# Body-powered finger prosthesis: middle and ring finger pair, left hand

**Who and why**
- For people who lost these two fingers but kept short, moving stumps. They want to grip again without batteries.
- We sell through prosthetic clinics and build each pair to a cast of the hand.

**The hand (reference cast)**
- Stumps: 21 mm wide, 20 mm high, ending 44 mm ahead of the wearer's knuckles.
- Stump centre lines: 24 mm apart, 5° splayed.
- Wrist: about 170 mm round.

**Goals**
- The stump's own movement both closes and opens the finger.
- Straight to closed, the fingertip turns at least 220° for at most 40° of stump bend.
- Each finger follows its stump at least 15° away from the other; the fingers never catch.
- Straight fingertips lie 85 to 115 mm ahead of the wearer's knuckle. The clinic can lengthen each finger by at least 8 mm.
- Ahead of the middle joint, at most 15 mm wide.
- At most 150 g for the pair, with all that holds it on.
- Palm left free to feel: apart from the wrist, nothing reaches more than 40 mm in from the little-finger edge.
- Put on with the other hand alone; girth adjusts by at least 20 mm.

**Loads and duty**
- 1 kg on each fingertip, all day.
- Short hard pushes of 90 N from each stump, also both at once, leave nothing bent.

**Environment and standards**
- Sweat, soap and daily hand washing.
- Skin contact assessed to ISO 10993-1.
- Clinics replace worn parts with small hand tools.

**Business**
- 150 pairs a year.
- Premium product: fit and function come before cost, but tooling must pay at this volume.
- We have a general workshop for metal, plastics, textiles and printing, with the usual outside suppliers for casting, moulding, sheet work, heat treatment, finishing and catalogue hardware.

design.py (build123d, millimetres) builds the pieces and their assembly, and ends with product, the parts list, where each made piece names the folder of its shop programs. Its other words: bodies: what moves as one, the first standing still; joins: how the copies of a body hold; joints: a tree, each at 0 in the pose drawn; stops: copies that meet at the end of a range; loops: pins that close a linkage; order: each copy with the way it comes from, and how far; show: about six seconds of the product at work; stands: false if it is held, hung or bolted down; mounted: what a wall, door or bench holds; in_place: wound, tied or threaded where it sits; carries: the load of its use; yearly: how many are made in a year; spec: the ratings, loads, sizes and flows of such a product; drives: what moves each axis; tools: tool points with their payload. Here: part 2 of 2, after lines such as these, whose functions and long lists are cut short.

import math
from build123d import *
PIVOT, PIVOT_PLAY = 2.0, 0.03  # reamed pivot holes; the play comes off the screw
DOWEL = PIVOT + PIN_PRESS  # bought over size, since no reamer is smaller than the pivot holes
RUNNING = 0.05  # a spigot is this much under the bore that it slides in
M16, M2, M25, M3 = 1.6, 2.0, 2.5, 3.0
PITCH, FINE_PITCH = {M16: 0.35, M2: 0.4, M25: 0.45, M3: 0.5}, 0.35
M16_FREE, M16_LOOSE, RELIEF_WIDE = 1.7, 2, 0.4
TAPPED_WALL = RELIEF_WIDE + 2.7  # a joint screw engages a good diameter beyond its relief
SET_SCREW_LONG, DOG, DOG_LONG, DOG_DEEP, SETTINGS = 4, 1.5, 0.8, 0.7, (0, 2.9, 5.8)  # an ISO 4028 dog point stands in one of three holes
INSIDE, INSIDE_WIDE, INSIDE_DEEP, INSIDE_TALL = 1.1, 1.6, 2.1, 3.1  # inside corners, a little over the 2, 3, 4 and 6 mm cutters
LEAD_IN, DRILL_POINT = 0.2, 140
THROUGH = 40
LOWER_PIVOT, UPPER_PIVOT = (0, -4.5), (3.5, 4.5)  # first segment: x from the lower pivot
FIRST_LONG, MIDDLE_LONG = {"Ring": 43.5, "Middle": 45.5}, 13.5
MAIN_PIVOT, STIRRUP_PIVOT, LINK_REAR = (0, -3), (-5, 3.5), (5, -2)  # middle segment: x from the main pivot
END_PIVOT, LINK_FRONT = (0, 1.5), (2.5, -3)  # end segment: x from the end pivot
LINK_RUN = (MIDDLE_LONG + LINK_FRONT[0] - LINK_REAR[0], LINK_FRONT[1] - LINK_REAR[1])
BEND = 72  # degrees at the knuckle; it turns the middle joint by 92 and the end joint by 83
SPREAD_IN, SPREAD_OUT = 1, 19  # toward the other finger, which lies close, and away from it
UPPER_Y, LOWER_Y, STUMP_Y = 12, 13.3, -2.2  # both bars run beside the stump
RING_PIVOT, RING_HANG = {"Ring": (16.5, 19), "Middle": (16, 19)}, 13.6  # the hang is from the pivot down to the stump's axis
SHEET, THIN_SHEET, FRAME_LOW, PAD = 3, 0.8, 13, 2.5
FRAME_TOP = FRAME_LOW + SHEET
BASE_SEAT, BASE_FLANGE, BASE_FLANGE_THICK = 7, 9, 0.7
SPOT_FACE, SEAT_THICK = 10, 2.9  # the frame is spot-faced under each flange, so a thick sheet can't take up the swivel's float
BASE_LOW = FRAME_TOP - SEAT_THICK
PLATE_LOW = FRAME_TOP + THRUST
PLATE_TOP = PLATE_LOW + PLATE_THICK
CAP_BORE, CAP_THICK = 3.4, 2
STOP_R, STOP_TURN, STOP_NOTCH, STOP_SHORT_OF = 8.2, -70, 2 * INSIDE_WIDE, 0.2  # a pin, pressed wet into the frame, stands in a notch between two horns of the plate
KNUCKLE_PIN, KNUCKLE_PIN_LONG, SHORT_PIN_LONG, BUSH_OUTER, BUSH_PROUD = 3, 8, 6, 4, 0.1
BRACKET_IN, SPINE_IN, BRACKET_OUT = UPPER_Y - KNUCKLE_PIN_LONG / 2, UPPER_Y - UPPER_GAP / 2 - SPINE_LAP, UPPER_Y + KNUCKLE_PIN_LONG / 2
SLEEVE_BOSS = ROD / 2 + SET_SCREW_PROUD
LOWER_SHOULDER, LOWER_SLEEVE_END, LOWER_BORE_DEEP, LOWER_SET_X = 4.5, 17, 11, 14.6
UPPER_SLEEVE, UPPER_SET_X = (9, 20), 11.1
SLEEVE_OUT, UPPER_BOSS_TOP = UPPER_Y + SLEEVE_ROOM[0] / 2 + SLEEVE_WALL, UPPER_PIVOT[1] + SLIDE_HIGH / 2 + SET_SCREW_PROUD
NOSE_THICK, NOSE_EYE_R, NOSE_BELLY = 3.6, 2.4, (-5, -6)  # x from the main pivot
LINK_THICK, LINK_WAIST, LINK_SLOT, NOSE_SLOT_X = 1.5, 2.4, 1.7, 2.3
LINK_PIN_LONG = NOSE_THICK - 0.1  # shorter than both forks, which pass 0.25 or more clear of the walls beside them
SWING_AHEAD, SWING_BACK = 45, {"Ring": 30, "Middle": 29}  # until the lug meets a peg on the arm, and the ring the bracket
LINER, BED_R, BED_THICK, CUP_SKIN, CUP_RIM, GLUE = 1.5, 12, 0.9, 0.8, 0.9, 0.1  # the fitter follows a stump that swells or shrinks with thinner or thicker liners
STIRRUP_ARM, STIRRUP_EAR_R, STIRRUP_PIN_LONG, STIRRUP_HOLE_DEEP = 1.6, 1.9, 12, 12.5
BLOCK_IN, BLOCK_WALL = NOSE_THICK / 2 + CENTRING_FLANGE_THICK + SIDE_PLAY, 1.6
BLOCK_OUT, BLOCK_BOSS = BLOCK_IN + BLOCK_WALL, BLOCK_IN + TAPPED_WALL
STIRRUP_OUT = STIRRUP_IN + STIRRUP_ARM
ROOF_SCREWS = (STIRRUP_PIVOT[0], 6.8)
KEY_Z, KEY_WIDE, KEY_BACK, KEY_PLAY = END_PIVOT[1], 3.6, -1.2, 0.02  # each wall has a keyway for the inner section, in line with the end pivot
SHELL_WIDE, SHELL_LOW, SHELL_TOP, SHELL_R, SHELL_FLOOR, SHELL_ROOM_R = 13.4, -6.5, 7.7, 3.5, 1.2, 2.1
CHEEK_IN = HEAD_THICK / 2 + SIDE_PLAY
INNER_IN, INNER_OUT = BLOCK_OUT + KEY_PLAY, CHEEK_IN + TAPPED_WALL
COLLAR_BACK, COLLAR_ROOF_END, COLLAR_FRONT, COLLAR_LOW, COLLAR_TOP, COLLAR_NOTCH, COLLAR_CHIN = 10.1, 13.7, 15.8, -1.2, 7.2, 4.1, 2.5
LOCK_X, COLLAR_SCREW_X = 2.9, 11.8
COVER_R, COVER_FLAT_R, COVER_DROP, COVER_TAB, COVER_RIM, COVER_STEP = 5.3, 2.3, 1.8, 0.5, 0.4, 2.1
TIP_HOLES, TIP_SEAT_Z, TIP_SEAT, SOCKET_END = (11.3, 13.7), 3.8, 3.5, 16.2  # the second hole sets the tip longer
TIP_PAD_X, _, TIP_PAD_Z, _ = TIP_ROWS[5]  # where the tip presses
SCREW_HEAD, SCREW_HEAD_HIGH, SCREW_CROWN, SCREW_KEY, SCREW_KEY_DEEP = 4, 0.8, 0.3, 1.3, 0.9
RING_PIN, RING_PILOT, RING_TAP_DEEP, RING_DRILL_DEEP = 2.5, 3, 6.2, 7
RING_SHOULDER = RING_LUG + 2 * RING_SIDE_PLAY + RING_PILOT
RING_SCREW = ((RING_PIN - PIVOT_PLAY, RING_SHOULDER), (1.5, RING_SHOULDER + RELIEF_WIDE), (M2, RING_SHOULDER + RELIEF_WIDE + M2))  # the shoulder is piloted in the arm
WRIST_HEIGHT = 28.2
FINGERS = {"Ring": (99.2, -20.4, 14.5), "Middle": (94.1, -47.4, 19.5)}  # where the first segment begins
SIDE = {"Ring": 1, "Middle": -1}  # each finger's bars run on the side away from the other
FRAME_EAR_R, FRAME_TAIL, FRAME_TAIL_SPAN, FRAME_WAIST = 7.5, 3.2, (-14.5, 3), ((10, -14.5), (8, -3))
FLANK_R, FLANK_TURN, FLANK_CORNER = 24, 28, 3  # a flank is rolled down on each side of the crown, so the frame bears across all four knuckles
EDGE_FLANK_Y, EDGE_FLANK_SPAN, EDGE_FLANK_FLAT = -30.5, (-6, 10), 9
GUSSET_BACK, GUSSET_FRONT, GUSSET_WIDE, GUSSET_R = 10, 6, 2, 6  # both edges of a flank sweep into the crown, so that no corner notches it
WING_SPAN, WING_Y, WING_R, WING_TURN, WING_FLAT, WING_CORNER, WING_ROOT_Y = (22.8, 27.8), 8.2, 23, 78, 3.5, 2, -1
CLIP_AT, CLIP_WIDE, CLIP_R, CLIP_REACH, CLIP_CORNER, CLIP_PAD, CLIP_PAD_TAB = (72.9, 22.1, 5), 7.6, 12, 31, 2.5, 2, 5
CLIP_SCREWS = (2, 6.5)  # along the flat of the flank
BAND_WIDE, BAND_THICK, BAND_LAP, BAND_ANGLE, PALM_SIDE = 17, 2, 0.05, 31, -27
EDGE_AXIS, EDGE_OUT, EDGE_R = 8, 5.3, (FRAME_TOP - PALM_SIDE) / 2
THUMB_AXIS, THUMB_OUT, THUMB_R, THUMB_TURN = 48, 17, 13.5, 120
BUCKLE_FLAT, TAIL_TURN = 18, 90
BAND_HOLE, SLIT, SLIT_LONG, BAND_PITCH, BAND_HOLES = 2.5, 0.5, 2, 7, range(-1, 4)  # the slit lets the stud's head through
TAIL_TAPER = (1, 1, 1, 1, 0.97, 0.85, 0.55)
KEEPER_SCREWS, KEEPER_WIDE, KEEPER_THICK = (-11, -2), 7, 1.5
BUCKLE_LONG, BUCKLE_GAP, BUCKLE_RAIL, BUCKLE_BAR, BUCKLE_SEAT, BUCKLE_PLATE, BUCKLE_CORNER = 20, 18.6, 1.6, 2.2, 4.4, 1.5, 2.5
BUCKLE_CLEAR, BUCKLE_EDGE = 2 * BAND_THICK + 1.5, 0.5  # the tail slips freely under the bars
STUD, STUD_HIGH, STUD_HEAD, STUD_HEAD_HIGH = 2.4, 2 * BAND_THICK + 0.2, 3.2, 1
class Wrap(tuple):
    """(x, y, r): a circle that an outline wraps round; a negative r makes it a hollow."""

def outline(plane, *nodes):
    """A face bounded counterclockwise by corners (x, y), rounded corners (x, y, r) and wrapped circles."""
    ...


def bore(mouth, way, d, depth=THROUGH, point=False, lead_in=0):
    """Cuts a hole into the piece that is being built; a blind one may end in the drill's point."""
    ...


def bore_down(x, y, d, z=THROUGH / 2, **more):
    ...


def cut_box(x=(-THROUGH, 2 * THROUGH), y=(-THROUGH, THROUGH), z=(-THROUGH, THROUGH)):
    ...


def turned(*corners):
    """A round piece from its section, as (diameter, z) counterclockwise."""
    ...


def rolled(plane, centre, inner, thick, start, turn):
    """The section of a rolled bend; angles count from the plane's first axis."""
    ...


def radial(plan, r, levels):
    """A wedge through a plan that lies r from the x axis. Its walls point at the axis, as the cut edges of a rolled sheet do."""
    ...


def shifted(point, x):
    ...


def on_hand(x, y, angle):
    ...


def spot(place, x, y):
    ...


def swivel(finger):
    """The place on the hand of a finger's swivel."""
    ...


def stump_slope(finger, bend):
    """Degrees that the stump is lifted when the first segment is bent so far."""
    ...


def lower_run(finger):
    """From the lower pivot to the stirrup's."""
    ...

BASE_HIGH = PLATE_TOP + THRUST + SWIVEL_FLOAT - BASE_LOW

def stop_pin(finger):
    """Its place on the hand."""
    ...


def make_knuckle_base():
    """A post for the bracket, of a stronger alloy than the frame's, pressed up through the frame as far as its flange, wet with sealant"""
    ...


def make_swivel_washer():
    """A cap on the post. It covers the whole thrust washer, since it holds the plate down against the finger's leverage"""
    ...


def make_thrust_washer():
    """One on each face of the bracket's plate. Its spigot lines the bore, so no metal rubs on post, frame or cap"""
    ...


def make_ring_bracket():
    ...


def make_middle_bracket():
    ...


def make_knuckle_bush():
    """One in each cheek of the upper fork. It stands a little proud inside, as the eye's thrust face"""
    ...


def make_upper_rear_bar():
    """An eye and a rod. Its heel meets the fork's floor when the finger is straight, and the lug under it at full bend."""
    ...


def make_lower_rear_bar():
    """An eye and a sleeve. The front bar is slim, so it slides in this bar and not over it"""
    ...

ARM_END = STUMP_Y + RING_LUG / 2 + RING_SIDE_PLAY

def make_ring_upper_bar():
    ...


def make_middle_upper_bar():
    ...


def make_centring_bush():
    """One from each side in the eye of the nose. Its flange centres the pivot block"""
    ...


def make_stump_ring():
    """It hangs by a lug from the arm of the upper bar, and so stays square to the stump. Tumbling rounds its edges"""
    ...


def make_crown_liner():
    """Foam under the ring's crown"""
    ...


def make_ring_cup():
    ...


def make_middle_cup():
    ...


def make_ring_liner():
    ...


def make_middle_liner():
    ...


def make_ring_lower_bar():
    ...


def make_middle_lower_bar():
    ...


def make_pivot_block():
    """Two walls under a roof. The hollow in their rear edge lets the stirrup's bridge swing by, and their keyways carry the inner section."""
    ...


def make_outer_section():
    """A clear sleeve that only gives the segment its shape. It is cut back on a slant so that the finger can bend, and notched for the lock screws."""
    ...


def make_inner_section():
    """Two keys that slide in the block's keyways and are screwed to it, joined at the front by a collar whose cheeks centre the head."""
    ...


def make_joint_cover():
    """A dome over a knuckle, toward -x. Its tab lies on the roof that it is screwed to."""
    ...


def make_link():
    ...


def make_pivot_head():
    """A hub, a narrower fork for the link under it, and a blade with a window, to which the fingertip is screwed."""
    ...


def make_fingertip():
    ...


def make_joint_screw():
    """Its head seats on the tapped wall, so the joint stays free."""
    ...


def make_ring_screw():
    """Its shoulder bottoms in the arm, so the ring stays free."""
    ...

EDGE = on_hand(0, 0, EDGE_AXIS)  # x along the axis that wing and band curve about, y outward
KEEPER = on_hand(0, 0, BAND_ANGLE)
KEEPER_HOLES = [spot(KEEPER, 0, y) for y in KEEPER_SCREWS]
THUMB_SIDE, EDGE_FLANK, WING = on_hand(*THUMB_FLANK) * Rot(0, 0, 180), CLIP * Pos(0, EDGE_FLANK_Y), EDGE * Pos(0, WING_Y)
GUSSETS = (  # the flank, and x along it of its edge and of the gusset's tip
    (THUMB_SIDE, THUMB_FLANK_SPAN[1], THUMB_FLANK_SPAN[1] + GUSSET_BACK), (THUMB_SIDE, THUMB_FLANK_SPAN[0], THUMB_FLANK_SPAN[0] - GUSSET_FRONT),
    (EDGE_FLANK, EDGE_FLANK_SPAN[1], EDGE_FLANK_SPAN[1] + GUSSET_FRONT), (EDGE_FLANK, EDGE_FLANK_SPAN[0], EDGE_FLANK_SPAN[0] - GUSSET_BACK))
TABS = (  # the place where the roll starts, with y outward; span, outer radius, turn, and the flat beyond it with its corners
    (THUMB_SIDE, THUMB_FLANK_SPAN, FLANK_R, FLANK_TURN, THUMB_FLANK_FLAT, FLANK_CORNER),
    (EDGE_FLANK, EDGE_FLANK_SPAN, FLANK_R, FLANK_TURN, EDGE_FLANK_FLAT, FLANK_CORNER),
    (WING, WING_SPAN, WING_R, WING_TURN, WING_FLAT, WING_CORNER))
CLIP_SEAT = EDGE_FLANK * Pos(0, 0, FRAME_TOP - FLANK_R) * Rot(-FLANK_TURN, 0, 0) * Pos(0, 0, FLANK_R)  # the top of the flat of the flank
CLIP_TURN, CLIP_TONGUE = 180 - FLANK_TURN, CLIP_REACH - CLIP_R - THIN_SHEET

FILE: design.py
CLIP_TAB = (-EDGE_FLANK_Y - CLIP_R - THIN_SHEET - (FLANK_R - CLIP_R) * math.sin(math.radians(FLANK_TURN))) / math.cos(math.radians(FLANK_TURN))


def crown_plan():
    """The flat part of the frame: a tail under the band, a widening spine, and a broad, unbroken front for both swivels"""
    tips, wing = [spot(place, tip, 0) for place, _, tip in GUSSETS], [spot(WING, x, 0) for x in WING_SPAN[::-1]]
    brow = (*spot(THUMB_SIDE, GUSSETS[1][2] - FLANK_CORNER, 0), FLANK_CORNER)
    ring, middle = (Wrap((*spot(swivel(finger), 0, 0), FRAME_EAR_R)) for finger in FINGERS)
    return outline(Plane.XY, (*spot(KEEPER, -FRAME_TAIL, FRAME_TAIL_SPAN[0]), 4), (*FRAME_WAIST[0], 20), *tips[:2], brow, middle, ring, *tips[2:],
                   (*spot(EDGE, WING_SPAN[1], WING_ROOT_Y), 4), *wing, (*spot(EDGE, WING_SPAN[0], WING_ROOT_Y), 4), (*FRAME_WAIST[1], 10),
                   (*spot(KEEPER, -FRAME_TAIL, FRAME_TAIL_SPAN[1]), 3))


def gusset_plan(root, tip):
    """As it lies on the plane of the crown, with y outward."""
    inside, reach = root - (tip - root) / 2, GUSSET_WIDE + GUSSET_R
    return outline(Plane.XY, (inside, 0), (tip, 0), (root, GUSSET_WIDE, GUSSET_R), (root, reach), (inside, reach))


def arched_sheet(depth, thick):
    """A layer of the frame, so far under its top: the crown, two flanks that follow the arch of the hand, and a wing round its heel."""
    top = FRAME_TOP - depth
    with BuildPart() as sheet:
        extrude(crown_plan().moved(Pos(0, 0, top - thick)), thick)
        for place, (start, end), radius, turn, flat, corner in TABS:
            across = Plane(place * Plane.YZ.offset(start).location)
            extrude(rolled(across, (0, FRAME_TOP - radius), radius - depth - thick, thick, 90, -turn), end - start, dir=across.z_dir)
            beyond = Plane(place * Pos(0, 0, FRAME_TOP - radius) * Rot(-turn, 0, 0) * Pos(0, 0, radius - depth - thick))
            extrude(outline(beyond, (start, 0), (end, 0), (end, flat, corner), (start, flat, corner)), thick)
        for place, root, tip in GUSSETS:
            with BuildPart(mode=Mode.PRIVATE) as gusset:
                extrude(rolled(Plane.YZ.offset(root), (0, 0), FLANK_R - depth - thick, thick, 90, -FLANK_TURN), tip - root, dir=(1, 0, 0))
                add(radial(gusset_plan(root, tip), FLANK_R, (FLANK_R / 2, 2 * FLANK_R)), mode=Mode.INTERSECT)
            add(gusset.part.moved(place * Pos(0, 0, FRAME_TOP - FLANK_R)))
    return sheet.part


def make_hand_frame():
    with BuildPart() as frame:
        add(arched_sheet(0, SHEET))
        for finger in FINGERS:
            bore_down(*spot(swivel(finger), 0, 0), BASE_SEAT)
            bore_down(*spot(swivel(finger), 0, 0), SPOT_FACE, z=BASE_LOW, depth=SHEET)
            bore_down(*stop_pin(finger), PIVOT)
        for x, y in KEEPER_HOLES:
            bore_down(x, y, M16)
        for y in CLIP_SCREWS:
            bore((CLIP_SEAT * Pos(0, y)).position, -Plane(CLIP_SEAT).z_dir, M16, SHEET + 1)
    return frame.part


def make_frame_pad():
    """Firm closed-cell foam between the whole frame and the skin. It runs on unbroken over the flanges of the bases and seals them off"""
    return arched_sheet(SHEET, PAD)


def clip_end(long):
    half = CLIP_WIDE / 2
    return outline(Plane.XY, (half, 0), (-half, 0), (-half, -long, CLIP_CORNER), (half, -long, CLIP_CORNER))


def hook(inner, thick, tab, holes=()):
    """A strip round the little-finger edge of the palm, about the axis of its curve. Its tab lies on top, toward -y."""
    with BuildPart() as strip:
        extrude(rolled(Plane.YZ, (0, 0), inner, thick, 90, -CLIP_TURN), CLIP_WIDE / 2, both=True)
        extrude(clip_end(tab).moved(Pos(0, 0, inner)), thick)
        extrude(clip_end(CLIP_TONGUE).moved(Rot(-CLIP_TURN, 0, 0) * Pos(0, 0, inner) * Rot(0, 0, 180)), thick)
        for y in holes:
            bore_down(0, y - tab, M16_LOOSE, z=inner + thick, depth=thick)
    return strip.part


def make_palm_clip():
    """It is screwed on top of the frame's flank, so no head faces the skin"""
    return hook(CLIP_R, THIN_SHEET, CLIP_TAB, CLIP_SCREWS)


def make_clip_pad():
    return hook(CLIP_R - CLIP_PAD, CLIP_PAD, CLIP_PAD_TAB)


def make_band_keeper():
    """Clamps the band to the frame's tail"""
    with BuildPart() as keeper:
        with BuildSketch():
            with Locations((0, sum(KEEPER_SCREWS) / 2)):
                SlotCenterToCenter(KEEPER_SCREWS[1] - KEEPER_SCREWS[0], KEEPER_WIDE, rotation=90)
            with Locations(*((0, y) for y in KEEPER_SCREWS)):
                Circle(M16_LOOSE / 2, mode=Mode.SUBTRACT)
        extrude(amount=KEEPER_THICK)
    return keeper.part


def band_station(on_thumb_side, centre, r, angle, on=0.0):
    """A plane across the band, on its middle line: x along the axis of the curve, y outward, z along the band.
    The curve has its centre at (outward, z) and the inside radius r; the angle counts from the back of the hand."""
    axis = THUMB_AXIS if on_thumb_side else EDGE_AXIS
    along = Vector(1, 0, 0).rotate(Axis.Z, -axis)
    outward = along.rotate(Axis.Z, -90 if on_thumb_side else 90)
    turn = math.radians(angle)
    normal, ahead = outward * math.sin(turn) + Vector(0, 0, math.cos(turn)), outward * math.cos(turn) - Vector(0, 0, math.sin(turn))
    point = outward * centre[0] + Vector(0, 0, centre[1]) + normal * (r + BAND_THICK / 2) + ahead * on
    point += along * point.dot(outward) * math.tan(math.radians(abs(axis - BAND_ANGLE)))
    return Plane(point, x_dir=along, z_dir=along.cross(normal)), BAND_WIDE / math.cos(math.radians(axis - BAND_ANGLE))


def band_runs():
    """The band from its inner end over the back of the wrist and the palm to its tail: (inside radius or None, stations)."""
    thumb, edge, lapped = (THUMB_OUT, FRAME_TOP - THUMB_R), (EDGE_OUT, FRAME_TOP - EDGE_R), THUMB_R + BAND_THICK + BAND_LAP
    sin, cos = math.sin(math.radians(THUMB_TURN)), math.cos(math.radians(THUMB_TURN))
    low = thumb[1] + lapped * cos - BUCKLE_FLAT * sin
    palm_r = (low - PALM_SIDE) / (1 + cos)
    palm = (thumb[0] + (lapped - palm_r) * sin + BUCKLE_FLAT * cos, PALM_SIDE + palm_r)

    def curve(side, centre, r, start, end, steps):
        return r, [band_station(side, centre, r, start + (end - start) * k / steps) for k in range(steps + 1)]

    inner, round_edge = curve(True, thumb, THUMB_R, THUMB_TURN, 0, 8), curve(False, edge, EDGE_R, 0, 180, 12)
    round_palm, tail = curve(True, palm, palm_r, 180, THUMB_TURN, 4), curve(True, thumb, lapped, THUMB_TURN, THUMB_TURN - TAIL_TURN, len(TAIL_TAPER) - 1)
    tail = (tail[0], [(plane, wide * share) for (plane, wide), share in zip(tail[1], TAIL_TAPER)])
    runs, last = [], band_station(True, thumb, THUMB_R, THUMB_TURN, BUCKLE_FLAT)
    for bend in (inner, round_edge, round_palm, tail):
        runs += [(None, [last, bend[1][0]]), bend]
        last = bend[1][-1]
    return runs


def buckle_plane():
    """On the inside of the band's inner end: x along the band, z outward."""
    (first, _), (second, _) = band_runs()[0][1]
    return Plane((first.origin + second.origin) / 2 - first.y_dir * BAND_THICK / 2, x_dir=second.origin - first.origin, z_dir=first.y_dir)


def button_hole():
    """A hole for the stud, with a slit toward x, the side that the stud does not bear on."""
    with BuildSketch() as hole:
        Circle(BAND_HOLE / 2)
        with Locations(((BAND_HOLE / 2 + SLIT_LONG) / 2, 0)):
            SlotOverall(BAND_HOLE / 2 + SLIT_LONG, SLIT)
    return hole.sketch


def tail_holes():
    """(how far past the start of the tail's curve, plane) of each hole in the outer end. A plane lies in the middle of the band, with x away from the tail and z outward."""
    thumb, lapped, buckle = (THUMB_OUT, FRAME_TOP - THUMB_R), THUMB_R + BAND_THICK + BAND_LAP, buckle_plane()
    runs = [k * BAND_PITCH - BUCKLE_FLAT / 2 for k in BAND_HOLES]
    stations = [band_station(True, thumb, lapped, THUMB_TURN - math.degrees(max(run, 0) / (lapped + BAND_THICK / 2)), max(-run, 0))[0] for run in runs]
    aside = stations[0].x_dir * (buckle.origin - stations[BAND_HOLES.index(0)].origin).dot(stations[0].x_dir)
    return [(run, Plane(station.origin + aside, x_dir=station.x_dir.cross(station.y_dir), z_dir=station.y_dir)) for run, station in zip(runs, stations)]


def make_wrist_band():
    buckle = buckle_plane()
    with BuildPart() as band:
        for _, stations in band_runs():
            for plane, wide in stations:
                with BuildSketch(plane):
                    Rectangle(wide, BAND_THICK)
            loft()
        extrude(buckle * button_hole(), BAND_THICK + BAND_LAP / 2, dir=buckle.z_dir, mode=Mode.SUBTRACT)
        for _, plane in tail_holes():
            extrude(plane.offset(BAND_THICK) * button_hole(), 1.5 * BAND_THICK + BAND_LAP / 2, dir=-plane.z_dir, mode=Mode.SUBTRACT)
        for x, y in KEEPER_HOLES:
            bore_down(x, y, M16_LOOSE, z=FRAME_TOP + BAND_THICK, depth=BAND_THICK)
    return band.part


def make_buckle():
    """The band's inner end is buttoned on the stud and bonded to the seat for good. The tail goes under one bar, is drawn tight and buttoned on the headed stud, and is tucked under the other bar, as on a watch."""
    top, head = BUCKLE_CLEAR + BUCKLE_PLATE, STUD_HIGH + STUD_HEAD_HIGH
    with BuildPart() as buckle:
        with BuildSketch(Plane.XY.offset(-BUCKLE_PLATE)):
            RectangleRounded(BUCKLE_LONG, BUCKLE_GAP + 2 * BUCKLE_RAIL, BUCKLE_CORNER)
        extrude(amount=top + BUCKLE_PLATE)
        chamfer(buckle.edges().group_by(Axis.Z)[0] + buckle.edges().group_by(Axis.Z)[-1], BUCKLE_EDGE)
        with BuildSketch():
            RectangleRounded(BUCKLE_LONG - 2 * BUCKLE_BAR, BUCKLE_GAP, INSIDE_WIDE)
        extrude(amount=top, mode=Mode.SUBTRACT)
        with BuildSketch(Plane.XY.offset(BUCKLE_CLEAR)):
            with GridLocations(BUCKLE_SEAT + BUCKLE_LONG, 0, 2, 1):
                RectangleRounded(BUCKLE_LONG, BUCKLE_GAP, INSIDE_WIDE)
        extrude(amount=-THROUGH, mode=Mode.SUBTRACT)
        add(turned((0, 0), (STUD, 0), (STUD, STUD_HIGH), (STUD_HEAD, STUD_HIGH), (STUD_HEAD, head - BUCKLE_EDGE), (STUD_HEAD - 2 * BUCKLE_EDGE, head), (0, head)))
    return buckle.part


# ---------------------------------------------------------------- bought

def slotted_screw(length, d=M16, head=2.5, high=0.9):
    """A spectacle screw."""
    with BuildPart() as screw:
        revolve(outline(Plane.XZ, (0, -length), (d / 2 - 0.2, -length), (d / 2, 0.2 - length), (d / 2, 0), (head / 2, 0), (head / 2, high, 0.3), (0, high)), Axis.Z)
        cut_box(y=(-d / 8, d / 8), z=(high / 2, high))
    return screw.part


def pan_screw(length, d=M16, high=1.3):
    """ISO 7045."""
    with BuildPart() as screw:
        revolve(outline(Plane.XZ, (0, -length), (3 * d / 8, -length), (d / 2, d / 8 - length), (d / 2, 0), (d, 0), (d, high, d / 2), (0, high)), Axis.Z)
        with Locations((0, 0, high)):
            for turn in (0, 90):
                Box(0.95 * d, 0.22 * d, d, rotation=(0, 0, turn), mode=Mode.SUBTRACT)
    return screw.part


def button_screw(length, d=M3, head=5.7, high=1.65, key=2):
    """ISO 7380."""
    with BuildPart() as screw:
        revolve(outline(Plane.XZ, (0, -length), (3 * d / 8, -length), (d / 2, d / 8 - length), (d / 2, 0), (head / 2, 0), (head / 2, 0.25),
                        (head / 3, high, 2), (0, high)), Axis.Z)
        with BuildSketch(Plane.XY.offset(high)):
            RegularPolygon(key / 2, 6, major_radius=False)
        extrude(amount=-1.1, mode=Mode.SUBTRACT)
    return screw.part


def make_set_screw():
    """ISO 4028 M2.5, with a short dog point."""
    dog = DOG - RUNNING
    with BuildPart() as screw:
        add(turned((0, -SET_SCREW_LONG), (dog, -SET_SCREW_LONG), (dog, DOG_LONG - SET_SCREW_LONG), (M25, DOG_LONG + LEAD_IN - SET_SCREW_LONG), (M25, 0), (0, 0)))
        with BuildSketch():
            RegularPolygon(SCREW_KEY / 2, 6, major_radius=False)
        extrude(amount=-1.2, mode=Mode.SUBTRACT)
    return screw.part


def dowel(long, d=DOWEL):
    """About its middle."""
    with BuildPart() as pin:
        Cylinder(d / 2, long)
        chamfer(pin.edges().filter_by(GeomType.CIRCLE), LEAD_IN)
    return pin.part


# ---------------------------------------------------------------- places

HAND = Pos(0, 0, WRIST_HEIGHT) * Rot(-90, 0, 0)
SIDES = list(SIDE.values())
FIRSTS = [HAND * on_hand(*start) for start in FINGERS.values()]
SWIVELS = [HAND * swivel(finger) for finger in FINGERS]
LOWERS = [first * Pos(LOWER_PIVOT[0], 0, LOWER_PIVOT[1]) * Rot(0, -lower_run(finger).get_angle(Vector(1, 0)), 0) for first, finger in zip(FIRSTS, FINGERS)]
RINGS = [first * Pos(x, SIDE[finger] * STUMP_Y, z) * Rot(0, -stump_slope(finger, 0), 0) * Pos(0, 0, -RING_HANG) for first, (finger, (x, z)) in zip(FIRSTS, RING_PIVOT.items())]
MIDDLES = [first * Pos(long, 0) for first, long in zip(FIRSTS, FIRST_LONG.values())]
ENDS = [middle * Pos(MIDDLE_LONG, 0) for middle in MIDDLES]
HOOK = HAND * CLIP_SEAT * Pos(0, CLIP_TAB, -CLIP_R)
BOTH = (1, -1)


def across(at, y=0.0, way=1):
    """The place at (x, z) and y whose z points across the finger."""
    return Pos(at[0], y, at[1]) * Rot(-90 * way, 0, 0)


if __name__ == "__main__":
    base, thrust, cap, bush, centring = make_knuckle_base(), make_thrust_washer(), make_swivel_washer(), make_knuckle_bush(), make_centring_bush()
    upper_rear, lower_rear, ring, crown_liner = make_upper_rear_bar(), make_lower_rear_bar(), make_stump_ring(), make_crown_liner()
    block, outer, inner, cover, link = make_pivot_block(), make_outer_section(), make_inner_section(), make_joint_cover(), make_link()
    head, tip, joint_screw, ring_screw, set_screw = make_pivot_head(), make_fingertip(), make_joint_screw(), make_ring_screw(), make_set_screw()
    small_screw, longer_screw = slotted_screw(3), slotted_screw(3.5)
    broad_screw, keeper_screw, swivel_screw = pan_screw(3), pan_screw(6), button_screw(8)
    knuckle_pin, short_pin, stirrup_pin, link_pin = dowel(KNUCKLE_PIN_LONG, KNUCKLE_PIN), dowel(SHORT_PIN_LONG), dowel(STIRRUP_PIN_LONG), dowel(LINK_PIN_LONG)
    link_slope = math.degrees(math.atan2(LINK_RUN[1], LINK_RUN[0]))
    assembly = Compound(children=[
        HAND * make_hand_frame(),  # Hand frame-1
        HAND * make_frame_pad(),  # Frame pad-1
        HOOK * make_palm_clip(),  # Palm clip-1
        HOOK * make_clip_pad(),  # Clip pad-1
        HAND * make_wrist_band(),  # Wrist band-1
        HAND * buckle_plane().location * make_buckle(),  # Buckle-1
        HAND * KEEPER * Pos(0, 0, FRAME_TOP + BAND_THICK) * make_band_keeper(),  # Band keeper-1
        *[HAND * Pos(x, y, FRAME_TOP + BAND_THICK + KEEPER_THICK) * keeper_screw for x, y in KEEPER_HOLES],  # Keeper screw
        *[HAND * CLIP_SEAT * Pos(0, y, THIN_SHEET) * longer_screw for y in CLIP_SCREWS],  # Clip screw
        *[w * Pos(0, 0, BASE_LOW) * base for w in SWIVELS],  # Knuckle base
        *[w * Pos(0, 0, z) * Rot(turn, 0, 0) * thrust for w in SWIVELS for z, turn in ((PLATE_LOW, 0), (PLATE_TOP, 180))],  # Thrust washer
        *[w * Pos(0, 0, BASE_LOW + BASE_HIGH) * cap for w in SWIVELS],  # Swivel washer
        *[w * Pos(0, 0, BASE_LOW + BASE_HIGH + CAP_THICK) * swivel_screw for w in SWIVELS],  # Swivel screw
        FIRSTS[0] * make_ring_bracket(),  # Ring bracket-1
        FIRSTS[1] * make_middle_bracket(),  # Middle bracket-1
        *[HAND * Pos(*stop_pin(finger), FRAME_LOW + STOP_SHORT_OF + SHORT_PIN_LONG / 2) * short_pin for finger in FINGERS],  # Stop pin
        *[f * across(UPPER_PIVOT, s * y, s * w) * bush for f, s in zip(FIRSTS, SIDES) for y, w in ((BRACKET_OUT, -1), (BRACKET_IN, 1))],  # Knuckle bush
        *[f * across(UPPER_PIVOT, s * UPPER_Y) * knuckle_pin for f, s in zip(FIRSTS, SIDES)],  # Knuckle pin
        *[f * across(LOWER_PIVOT, s * (BRACKET_OUT - SHORT_PIN_LONG / 2)) * short_pin for f, s in zip(FIRSTS, SIDES)],  # Lower pin
        *[f * Pos(UPPER_PIVOT[0], s * UPPER_Y, UPPER_PIVOT[1]) * upper_rear for f, s in zip(FIRSTS, SIDES)],  # Upper rear bar
        *[b * Pos(0, s * LOWER_Y) * lower_rear for b, s in zip(LOWERS, SIDES)],  # Lower rear bar
        *[f * Pos(UPPER_SET_X, s * UPPER_Y, UPPER_BOSS_TOP) * set_screw for f, s in zip(FIRSTS, SIDES)],  # Upper set screw
        *[b * Pos(LOWER_SET_X, s * LOWER_Y, -SLEEVE_BOSS) * Rot(180, 0, 0) * set_screw for b, s in zip(LOWERS, SIDES)],  # Lower set screw
        FIRSTS[0] * make_ring_upper_bar(),  # Ring upper bar-1
        FIRSTS[1] * make_middle_upper_bar(),  # Middle upper bar-1
        *[r * ring for r in RINGS],  # Stump ring
        *[r * crown_liner for r in RINGS],  # Crown liner
        RINGS[0] * make_ring_cup(),  # Ring cup-1
        RINGS[1] * make_middle_cup(),  # Middle cup-1
        RINGS[0] * make_ring_liner(),  # Ring liner-1
        RINGS[1] * make_middle_liner(),  # Middle liner-1
        *[f * across(at, s * (ARM_END + RING_PILOT - RING_SHOULDER), -s) * ring_screw for f, s, at in zip(FIRSTS, SIDES, RING_PIVOT.values())],  # Ring screw
        LOWERS[0] * make_ring_lower_bar(),  # Ring lower bar-1
        LOWERS[1] * make_middle_lower_bar(),  # Middle lower bar-1
        *[m * block for m in MIDDLES],  # Pivot block
        *[m * across(MAIN_PIVOT, w * NOSE_THICK / 2, -w) * centring for m in MIDDLES for w in BOTH],  # Centring bush
        *[m * across(MAIN_PIVOT, BLOCK_BOSS) * joint_screw for m in MIDDLES],  # Joint screw
        *[e * across(END_PIVOT, INNER_OUT) * joint_screw for e in ENDS],  # Joint screw
        *[m * across(STIRRUP_PIVOT, s * (STIRRUP_PIN_LONG / 2 - STIRRUP_OUT)) * stirrup_pin for m, s in zip(MIDDLES, SIDES)],  # Stirrup pin
        *[m * outer for m in MIDDLES],  # Outer section
        *[m * inner for m in MIDDLES],  # Inner section
        *[m * across((LOCK_X, KEY_Z), w * INNER_OUT, w) * small_screw for m in MIDDLES for w in BOTH],  # Lock screw
        *[m * Pos(ROOF_SCREWS[0], 0, SHELL_TOP) * cover for m in MIDDLES],  # Joint cover
        *[m * Pos(COLLAR_SCREW_X, 0, COLLAR_TOP) * Rot(0, 0, 180) * cover for m in MIDDLES],  # Joint cover
        *[m * Pos(ROOF_SCREWS[0], 0, SHELL_TOP + COVER_TAB) * longer_screw for m in MIDDLES],  # Rear cover screw
        *[m * Pos(COLLAR_SCREW_X, 0, COLLAR_TOP + COVER_TAB) * small_screw for m in MIDDLES],  # Front cover screw
        *[m * Pos(ROOF_SCREWS[1], 0, SHELL_TOP) * broad_screw for m in MIDDLES],  # Roof screw
        *[m * across(LINK_REAR, LINK_THICK / 2, -1) * Rot(0, 0, link_slope) * link for m in MIDDLES],  # Link
        *[m * across(LINK_REAR) * link_pin for m in MIDDLES],  # Link pin
        *[e * across(LINK_FRONT) * link_pin for e in ENDS],  # Link pin
        *[e * head for e in ENDS],  # Pivot head
        *[e * tip for e in ENDS],  # Fingertip

        *[e * Pos(TIP_HOLES[0], 0, TIP_SEAT_Z) * broad_screw for e in ENDS],  # Tip screw
    ])


# ---------------------------------------------------------------- product

def point(place, x=0.0, y=0.0, z=0.0):
    return list((place * Pos(x, y, z)).position)


def way(place, x=0.0, y=0.0, z=0.0):
    return list((place * Pos(x, y, z)).position - place.position)


STEEL = "stainless steel 316"  # from cold-drawn bar, since it lives in sweat and soapy water
STRONG = "stainless steel 420"
HARD = "stainless steel 420"  # only pins and pivot screws, hardened and passivated
SPRINGY = "stainless spring steel 301"  # half hard, 760 MPa yield
LIGHT, BRONZE, ACETAL = "aluminium 6061-T6", "phosphor bronze", "acetal (POM)"
STRONG_LIGHT = "aluminium 7075-T6"  # only the swivel posts, which would bring 6061 to its yield
CLEAR = "copolyester"  # it bears soap and oil under stress
WEBBING = "fabric"  # polyester webbing coated with polyurethane
TIP_LOAD, STUMP_LOAD = 10, 90


def made(name, material=STEEL, finish="stainless steel", **more):
    return {name: {"folder": name.lower().replace(" ", "_"), "material": material, "finish": finish, **more}}


def thread(start, end, male=False, d=M16, pitch=None):
    return {"male": male, "d": d, "pitch": pitch or PITCH[d], "from": list(start), "to": list(end)}


def stainless(name, **more):
    return {"bought": name, "material": STEEL, "finish": "stainless steel", **more}


def bought_slotted(length, grams):
    return stainless(f"spectacle screw M1.6 x {length}, head 2.5, slotted, stainless", grams=grams, threads=[thread((0, 0, 0), (0, 0, -length), True)])


def bought_dowel(long, grams, d=DOWEL, kind="oversize"):
    return stainless(f"dowel pin {d:g} x {long}, {kind}, stainless, hardened to 50 HRC and ground", material=HARD, grams=grams)


def pieces():
    found = made("Palm clip", SPRINGY) | made("Knuckle base", STRONG_LIGHT, "black anodised aluminium")
    for name in ("Hand frame", "Band keeper", "Buckle", "Joint cover", "Swivel washer"):
        found |= made(name, LIGHT, "black anodised aluminium")
    for name in ("Link", "Pivot head"):
        found |= made(name)
    for name in ("Upper rear bar", "Lower rear bar", "Stump ring"):
        found |= made(name, STRONG)
    for name in ("Knuckle bush", "Centring bush"):
        found |= made(name, BRONZE, "bronze")
    for finger, side in zip(FINGERS, SIDES):
        x, z = RING_PIVOT[finger]
        found |= made(f"{finger} upper bar", STRONG, threads=[thread((x, side * (ARM_END + RING_PILOT), z), (x, side * (ARM_END + RING_TAP_DEEP), z), d=M2)])
        found |= made(f"{finger} bracket", STRONG) | made(f"{finger} lower bar", STRONG)
        found |= made(f"{finger} cup", "PA12", "#4c5052 plastic") | made(f"{finger} liner", "foam", "#55595b rubber")
    for name, (x, z), wall in (("Pivot block", MAIN_PIVOT, BLOCK_IN), ("Inner section", shifted(END_PIVOT, MIDDLE_LONG), CHEEK_IN)):
        found |= made(name, threads=[thread((x, wall, z), (x, wall + TAPPED_WALL, z), d=M25, pitch=FINE_PITCH)])
    found |= made("Joint screw", HARD, threads=[thread((0, 0, -RELIEF_WIDE), (0, 0, -TAPPED_WALL), True, M25, FINE_PITCH)])
    found |= made("Ring screw", HARD, threads=[thread(*((0, 0, -depth) for _, depth in RING_SCREW[1:]), True, M2)])
    found |= made("Outer section", CLEAR, "clear") | made("Fingertip", CLEAR, "clear")
    found |= made("Wrist band", WEBBING, "#667075 rubber")
    found |= made("Thrust washer", ACETAL, "black plastic")
    for name in ("Frame pad", "Clip pad", "Crown liner"):
        found |= made(name, "foam", "#55595b rubber")
    # Every screw takes a removable threadlocker, of a kind for plastics where it passes through them.
    found |= {name: bought_slotted(3, 0.06) for name in ("Front cover screw", "Lock screw")}
    found |= {name: bought_slotted(3.5, 0.07) for name in ("Clip screw", "Rear cover screw")}
    found |= {name: bought_dowel(SHORT_PIN_LONG, 0.15) for name in ("Lower pin", "Stop pin")}
    dog_point = stainless("set screw ISO 4028 M2.5 x 4, dog point, stainless", grams=0.1, threads=[thread((0, 0, 0), (0, 0, DOG_LONG - SET_SCREW_LONG), True, M25)])
    return found | {
        "Upper set screw": dog_point, "Lower set screw": dog_point, "Roof screw": stainless("ISO7045 M1.6x3"),
        "Knuckle pin": bought_dowel(KNUCKLE_PIN_LONG, 0.43, KNUCKLE_PIN, "ISO 8734"), "Stirrup pin": bought_dowel(STIRRUP_PIN_LONG, 0.29),
        "Link pin": bought_dowel(LINK_PIN_LONG, 0.09, kind="oversize, length +0/-0.1"),
        "Tip screw": stainless("ISO7045 M1.6x3"), "Keeper screw": stainless("ISO7045 M1.6x6"), "Swivel screw": stainless("ISO7380 M3x8")}


def finger_entries(n, finger):
    """One finger's bodies, joins, joints, loops, stops and order of assembly. n is 1 or 2."""
    name, side, first, middle, end, ring, bar = finger.lower(), SIDES[n - 1], FIRSTS[n - 1], MIDDLES[n - 1], ENDS[n - 1], RINGS[n - 1], LOWERS[n - 1]
    one = lambda piece: f"{piece}-{n}"
    front = lambda piece: f"{piece}-{n + 2}"
    pair = lambda piece: [f"{piece}-{2 * n - 1}", f"{piece}-{2 * n}"]
    fork, upper, lower, cup, foam = (f"{finger} {piece}-1" for piece in ("bracket", "upper bar", "lower bar", "cup", "liner"))
    ahead, outward, inward, up = way(first, x=1), way(first, y=side), way(first, y=-side), way(first, z=1)
    behind, down, right, left = way(first, x=-1), way(first, z=-1), way(first, y=1), way(first, y=-1)
    put = lambda copies, source, travel: {"put": copies if isinstance(copies, list) else [copies], "from": source, "travel": travel}
    start = lambda copy: {"put": [copy]}
    spread, swing = sorted((-side * SPREAD_IN, side * SPREAD_OUT)), [-SWING_AHEAD, SWING_BACK[finger]]

    def hinge(joint, on, moves, place, at, y=0, **more):
        return {"name": f"{name} {joint}", "type": "hinge", "on": f"{name} {on}", "moves": f"{name} {moves}", "at": point(place, at[0], side * y, at[1]), "axis": right, **more}

    return {
        "bodies": {
            f"{name} bracket": [fork, *pair("Knuckle bush"), *pair("Thrust washer"), one("Lower pin")],
            f"{name} first segment": [one("Upper rear bar"), one("Knuckle pin"), upper, one("Upper set screw"), one("Ring screw"), *pair("Centring bush"), one("Link pin")],
            f"{name} stump holder": [one("Stump ring"), one("Crown liner"), cup, foam],
            f"{name} lower bar": [one("Lower rear bar"), lower, one("Lower set screw")],
            f"{name} middle segment": [one("Pivot block"), one("Joint screw"), front("Joint screw"), one("Stirrup pin"), one("Outer section"), one("Inner section"),
                                       *pair("Lock screw"), one("Joint cover"), front("Joint cover"), one("Rear cover screw"), one("Front cover screw"), one("Roof screw")],
            f"{name} link": [one("Link")],
            f"{name} tip": [one("Pivot head"), front("Link pin"), one("Fingertip"), one("Tip screw")]},
        "joins": [*([one(piece), "Hand frame-1", "press"] for piece in ("Knuckle base", "Stop pin")),
                  *([copy, fork, "press"] for copy in (*pair("Knuckle bush"), *pair("Thrust washer"), one("Lower pin"))),
                  [one("Knuckle pin"), one("Upper rear bar"), "press"], *([copy, upper, "press"] for copy in (*pair("Centring bush"), one("Link pin"))),
                  [one("Stirrup pin"), one("Pivot block"), "press"], [front("Link pin"), one("Pivot head"), "press"],
                  [cup, one("Stump ring"), "glue"], [foam, cup, "glue"], [one("Crown liner"), one("Stump ring"), "glue"]],
        "joints": [{"name": f"{name} spread", "type": "hinge", "on": "anchor", "moves": f"{name} bracket", "at": point(SWIVELS[n - 1], z=PLATE_LOW), "axis": up,
                    "range": spread, "holds_by": "hand"},  # a free swing, which the stump in its ring holds in line
                   hinge("knuckle", "bracket", "first segment", first, UPPER_PIVOT, UPPER_Y, range=[0, BEND], holds_by="hand"),  # the stump drives and holds it
                   hinge("ring swing", "first segment", "stump holder", first, RING_PIVOT[finger], STUMP_Y, range=swing, after={f"{name} knuckle": BEND},
                         holds_by="hand"),  # it hangs free on its screw and follows the stump
                   hinge("lower pivot", "bracket", "lower bar", first, LOWER_PIVOT, LOWER_Y),
                   hinge("middle joint", "first segment", "middle segment", middle, MAIN_PIVOT),
                   hinge("link pivot", "first segment", "link", middle, LINK_REAR),
                   hinge("end joint", "middle segment", "tip", end, END_PIVOT)],
        "loops": [{"between": [f"{name} lower bar", f"{name} middle segment"], "at": point(middle, STIRRUP_PIVOT[0], 0, STIRRUP_PIVOT[1]), "axis": right},
                  {"between": [f"{name} link", f"{name} tip"], "at": point(end, LINK_FRONT[0], 0, LINK_FRONT[1]), "axis": right}],
        "stops": [*({"joint": f"{name} knuckle", "at": at, "between": [one("Upper rear bar"), fork]} for at in (0, BEND)),
                  *({"joint": f"{name} spread", "at": at, "between": [fork, one("Stop pin")]} for at in spread),
                  *({"joint": f"{name} ring swing", "at": at, "between": [one("Stump ring"), stop]} for at, stop in zip(swing, (upper, fork)))],
        "tools": [{"on": one("Fingertip"), "at": point(end, TIP_PAD_X, 0, TIP_PAD_Z), "payload_kg": 1}],
        "carries": [{"on": [one("Fingertip")], "newtons": TIP_LOAD, "way": up}],
        "loads": [{"on": cup, "newtons": STUMP_LOAD, "way": way(ring, z=-1), "at": point(ring, z=-BED_R)}],
        "work": [{"drive": f"{name} knuckle", "by": "hand", "out": f"{name} end joint", "travel": 82, "newtons": TIP_LOAD * TIP_PAD_X}],  # by the stump
        "order": [
            {"group": f"{name} stirrup", "steps": [start(lower), put(one("Pivot block"), ahead, 10), put(one("Stirrup pin"), inward, 14)]},
            {"group": f"{name} holder", "steps": [start(cup), put(foam, way(ring, z=1), 6), put(one("Stump ring"), way(ring, x=1), 14),
                                                 put(one("Crown liner"), way(ring, x=1), 12)]},
            {"group": f"{name} fork", "steps": [
                start(fork), put(pair("Knuckle bush")[0], outward, 4), put(pair("Knuckle bush")[1], inward, 4),
                put(pair("Thrust washer")[0], down, 3), put(pair("Thrust washer")[1], up, 3)]},
            {"group": f"{name} finger", "steps": [
                start(upper), put(pair("Centring bush")[0], right, 4), put(pair("Centring bush")[1], left, 4),
                put(one("Link"), ahead, 6), put(one("Link pin"), inward, 6), put(f"@{name} stirrup", ahead, 60), put(one("Joint screw"), right, 10),
                put(one("Pivot head"), ahead, 8), put(front("Link pin"), right, 6), put(one("Outer section"), ahead, 40),
                put(one("Joint cover"), up, 5), put([one("Rear cover screw"), one("Roof screw")], up, 5), put(one("Inner section"), ahead, 30),
                put([front("Joint screw"), pair("Lock screw")[0]], right, 10), put(pair("Lock screw")[1], left, 5),
                put(front("Joint cover"), up, 5), put(one("Front cover screw"), up, 5), put(one("Fingertip"), ahead, 12), put(one("Tip screw"), up, 10),
                put(one("Upper rear bar"), behind, 13), put(one("Upper set screw"), up, 5),
                put(one("Lower rear bar"), way(bar, x=-1), 13), put(one("Lower set screw"), way(bar, z=-1), 5),
                put(f"@{name} fork", behind, 10), put([one("Knuckle pin"), one("Lower pin")], outward, 10),
                {"put": [f"@{name} holder"], "path": [way(first, x=-4), way(first, y=-side * 25)]}, put(one("Ring screw"), inward, 12)]}],
        "base": [put(one("Knuckle base"), down, 9), put(one("Stop pin"), up, 4)],
        "fitting": [put(f"@{name} finger", up, 40), put(one("Swivel washer"), up, 4), put(one("Swivel screw"), up, 10)]}


def bent(finger, bend):
    swing = stump_slope(finger, 0) - stump_slope(finger, bend) - bend
    return {f"{finger.lower()} knuckle": bend, f"{finger.lower()} ring swing": round(swing)}


PAIR = [finger_entries(n, finger) for n, finger in enumerate(FINGERS, 1)]
BACK, PALM = way(HAND, z=1), way(HAND, z=-1)


def of_both(key):
    return [entry for finger in PAIR for entry in finger[key]]


product = {
    "name": "Body-powered finger prosthesis, middle and ring finger pair",
    "yearly": 150,
    "pieces": pieces(),
    "bodies": {"anchor": ["Hand frame-1"], **PAIR[0]["bodies"], **PAIR[1]["bodies"]},
    "joins": [["Frame pad-1", "Hand frame-1", "glue"], ["Clip pad-1", "Palm clip-1", "glue"], ["Wrist band-1", "Buckle-1", "glue"], *of_both("joins")],
    "joints": of_both("joints"),
    "loops": of_both("loops"),
    "stops": of_both("stops"),
    "drives": [],  # the wearer's stumps are its only power
    "tools": of_both("tools"),
    "carries": of_both("carries"),
    "order": [
        *of_both("order"),
        {"group": "clip", "steps": [{"put": ["Palm clip-1"]}, {"put": ["Clip pad-1"], "from": way(HOOK, x=1), "travel": 10}]},
        {"group": "band", "steps": [{"put": ["Buckle-1"]}, {"put": ["Wrist band-1"], "in_place": "threaded"}]},
        {"put": ["Hand frame-1"]},
        *of_both("base"),
        {"put": ["Frame pad-1"], "from": PALM, "travel": 30},
        {"put": ["@clip"], "from": way(HOOK, y=1), "travel": 35},
        {"put": ["Clip screw-1", "Clip screw-2"], "from": way(HOOK, z=1), "travel": 5},
        *of_both("fitting"),
        {"put": ["@band"], "from": way(HAND * EDGE, x=-1), "travel": 50},
        {"put": ["Band keeper-1"], "from": BACK, "travel": 5},
        {"put": ["Keeper screw-1", "Keeper screw-2"], "from": BACK, "travel": 7}],
    "show": [
        {"move": bent("Middle", BEND), "seconds": 1},
        {"move": bent("Middle", 0) | bent("Ring", BEND), "seconds": 1},
        {"move": bent("Ring", 0), "seconds": 0.8},
        {"move": {"middle spread": -SPREAD_OUT, "ring spread": SPREAD_OUT}, "seconds": 0.6},
        {"move": {"middle spread": 0, "ring spread": 0}, "seconds": 0.6},
        {"move": bent("Middle", BEND) | bent("Ring", BEND), "seconds": 1.2},
        {"move": bent("Middle", 0) | bent("Ring", 0), "seconds": 1}],
    "stands": False,
    "mounted": ["Hand frame-1"],  # it is worn: pad, clip and band hold it on the hand
    "spec": {"grams": 131,
             "loads": of_both("loads"), "work": of_both("work")},
}
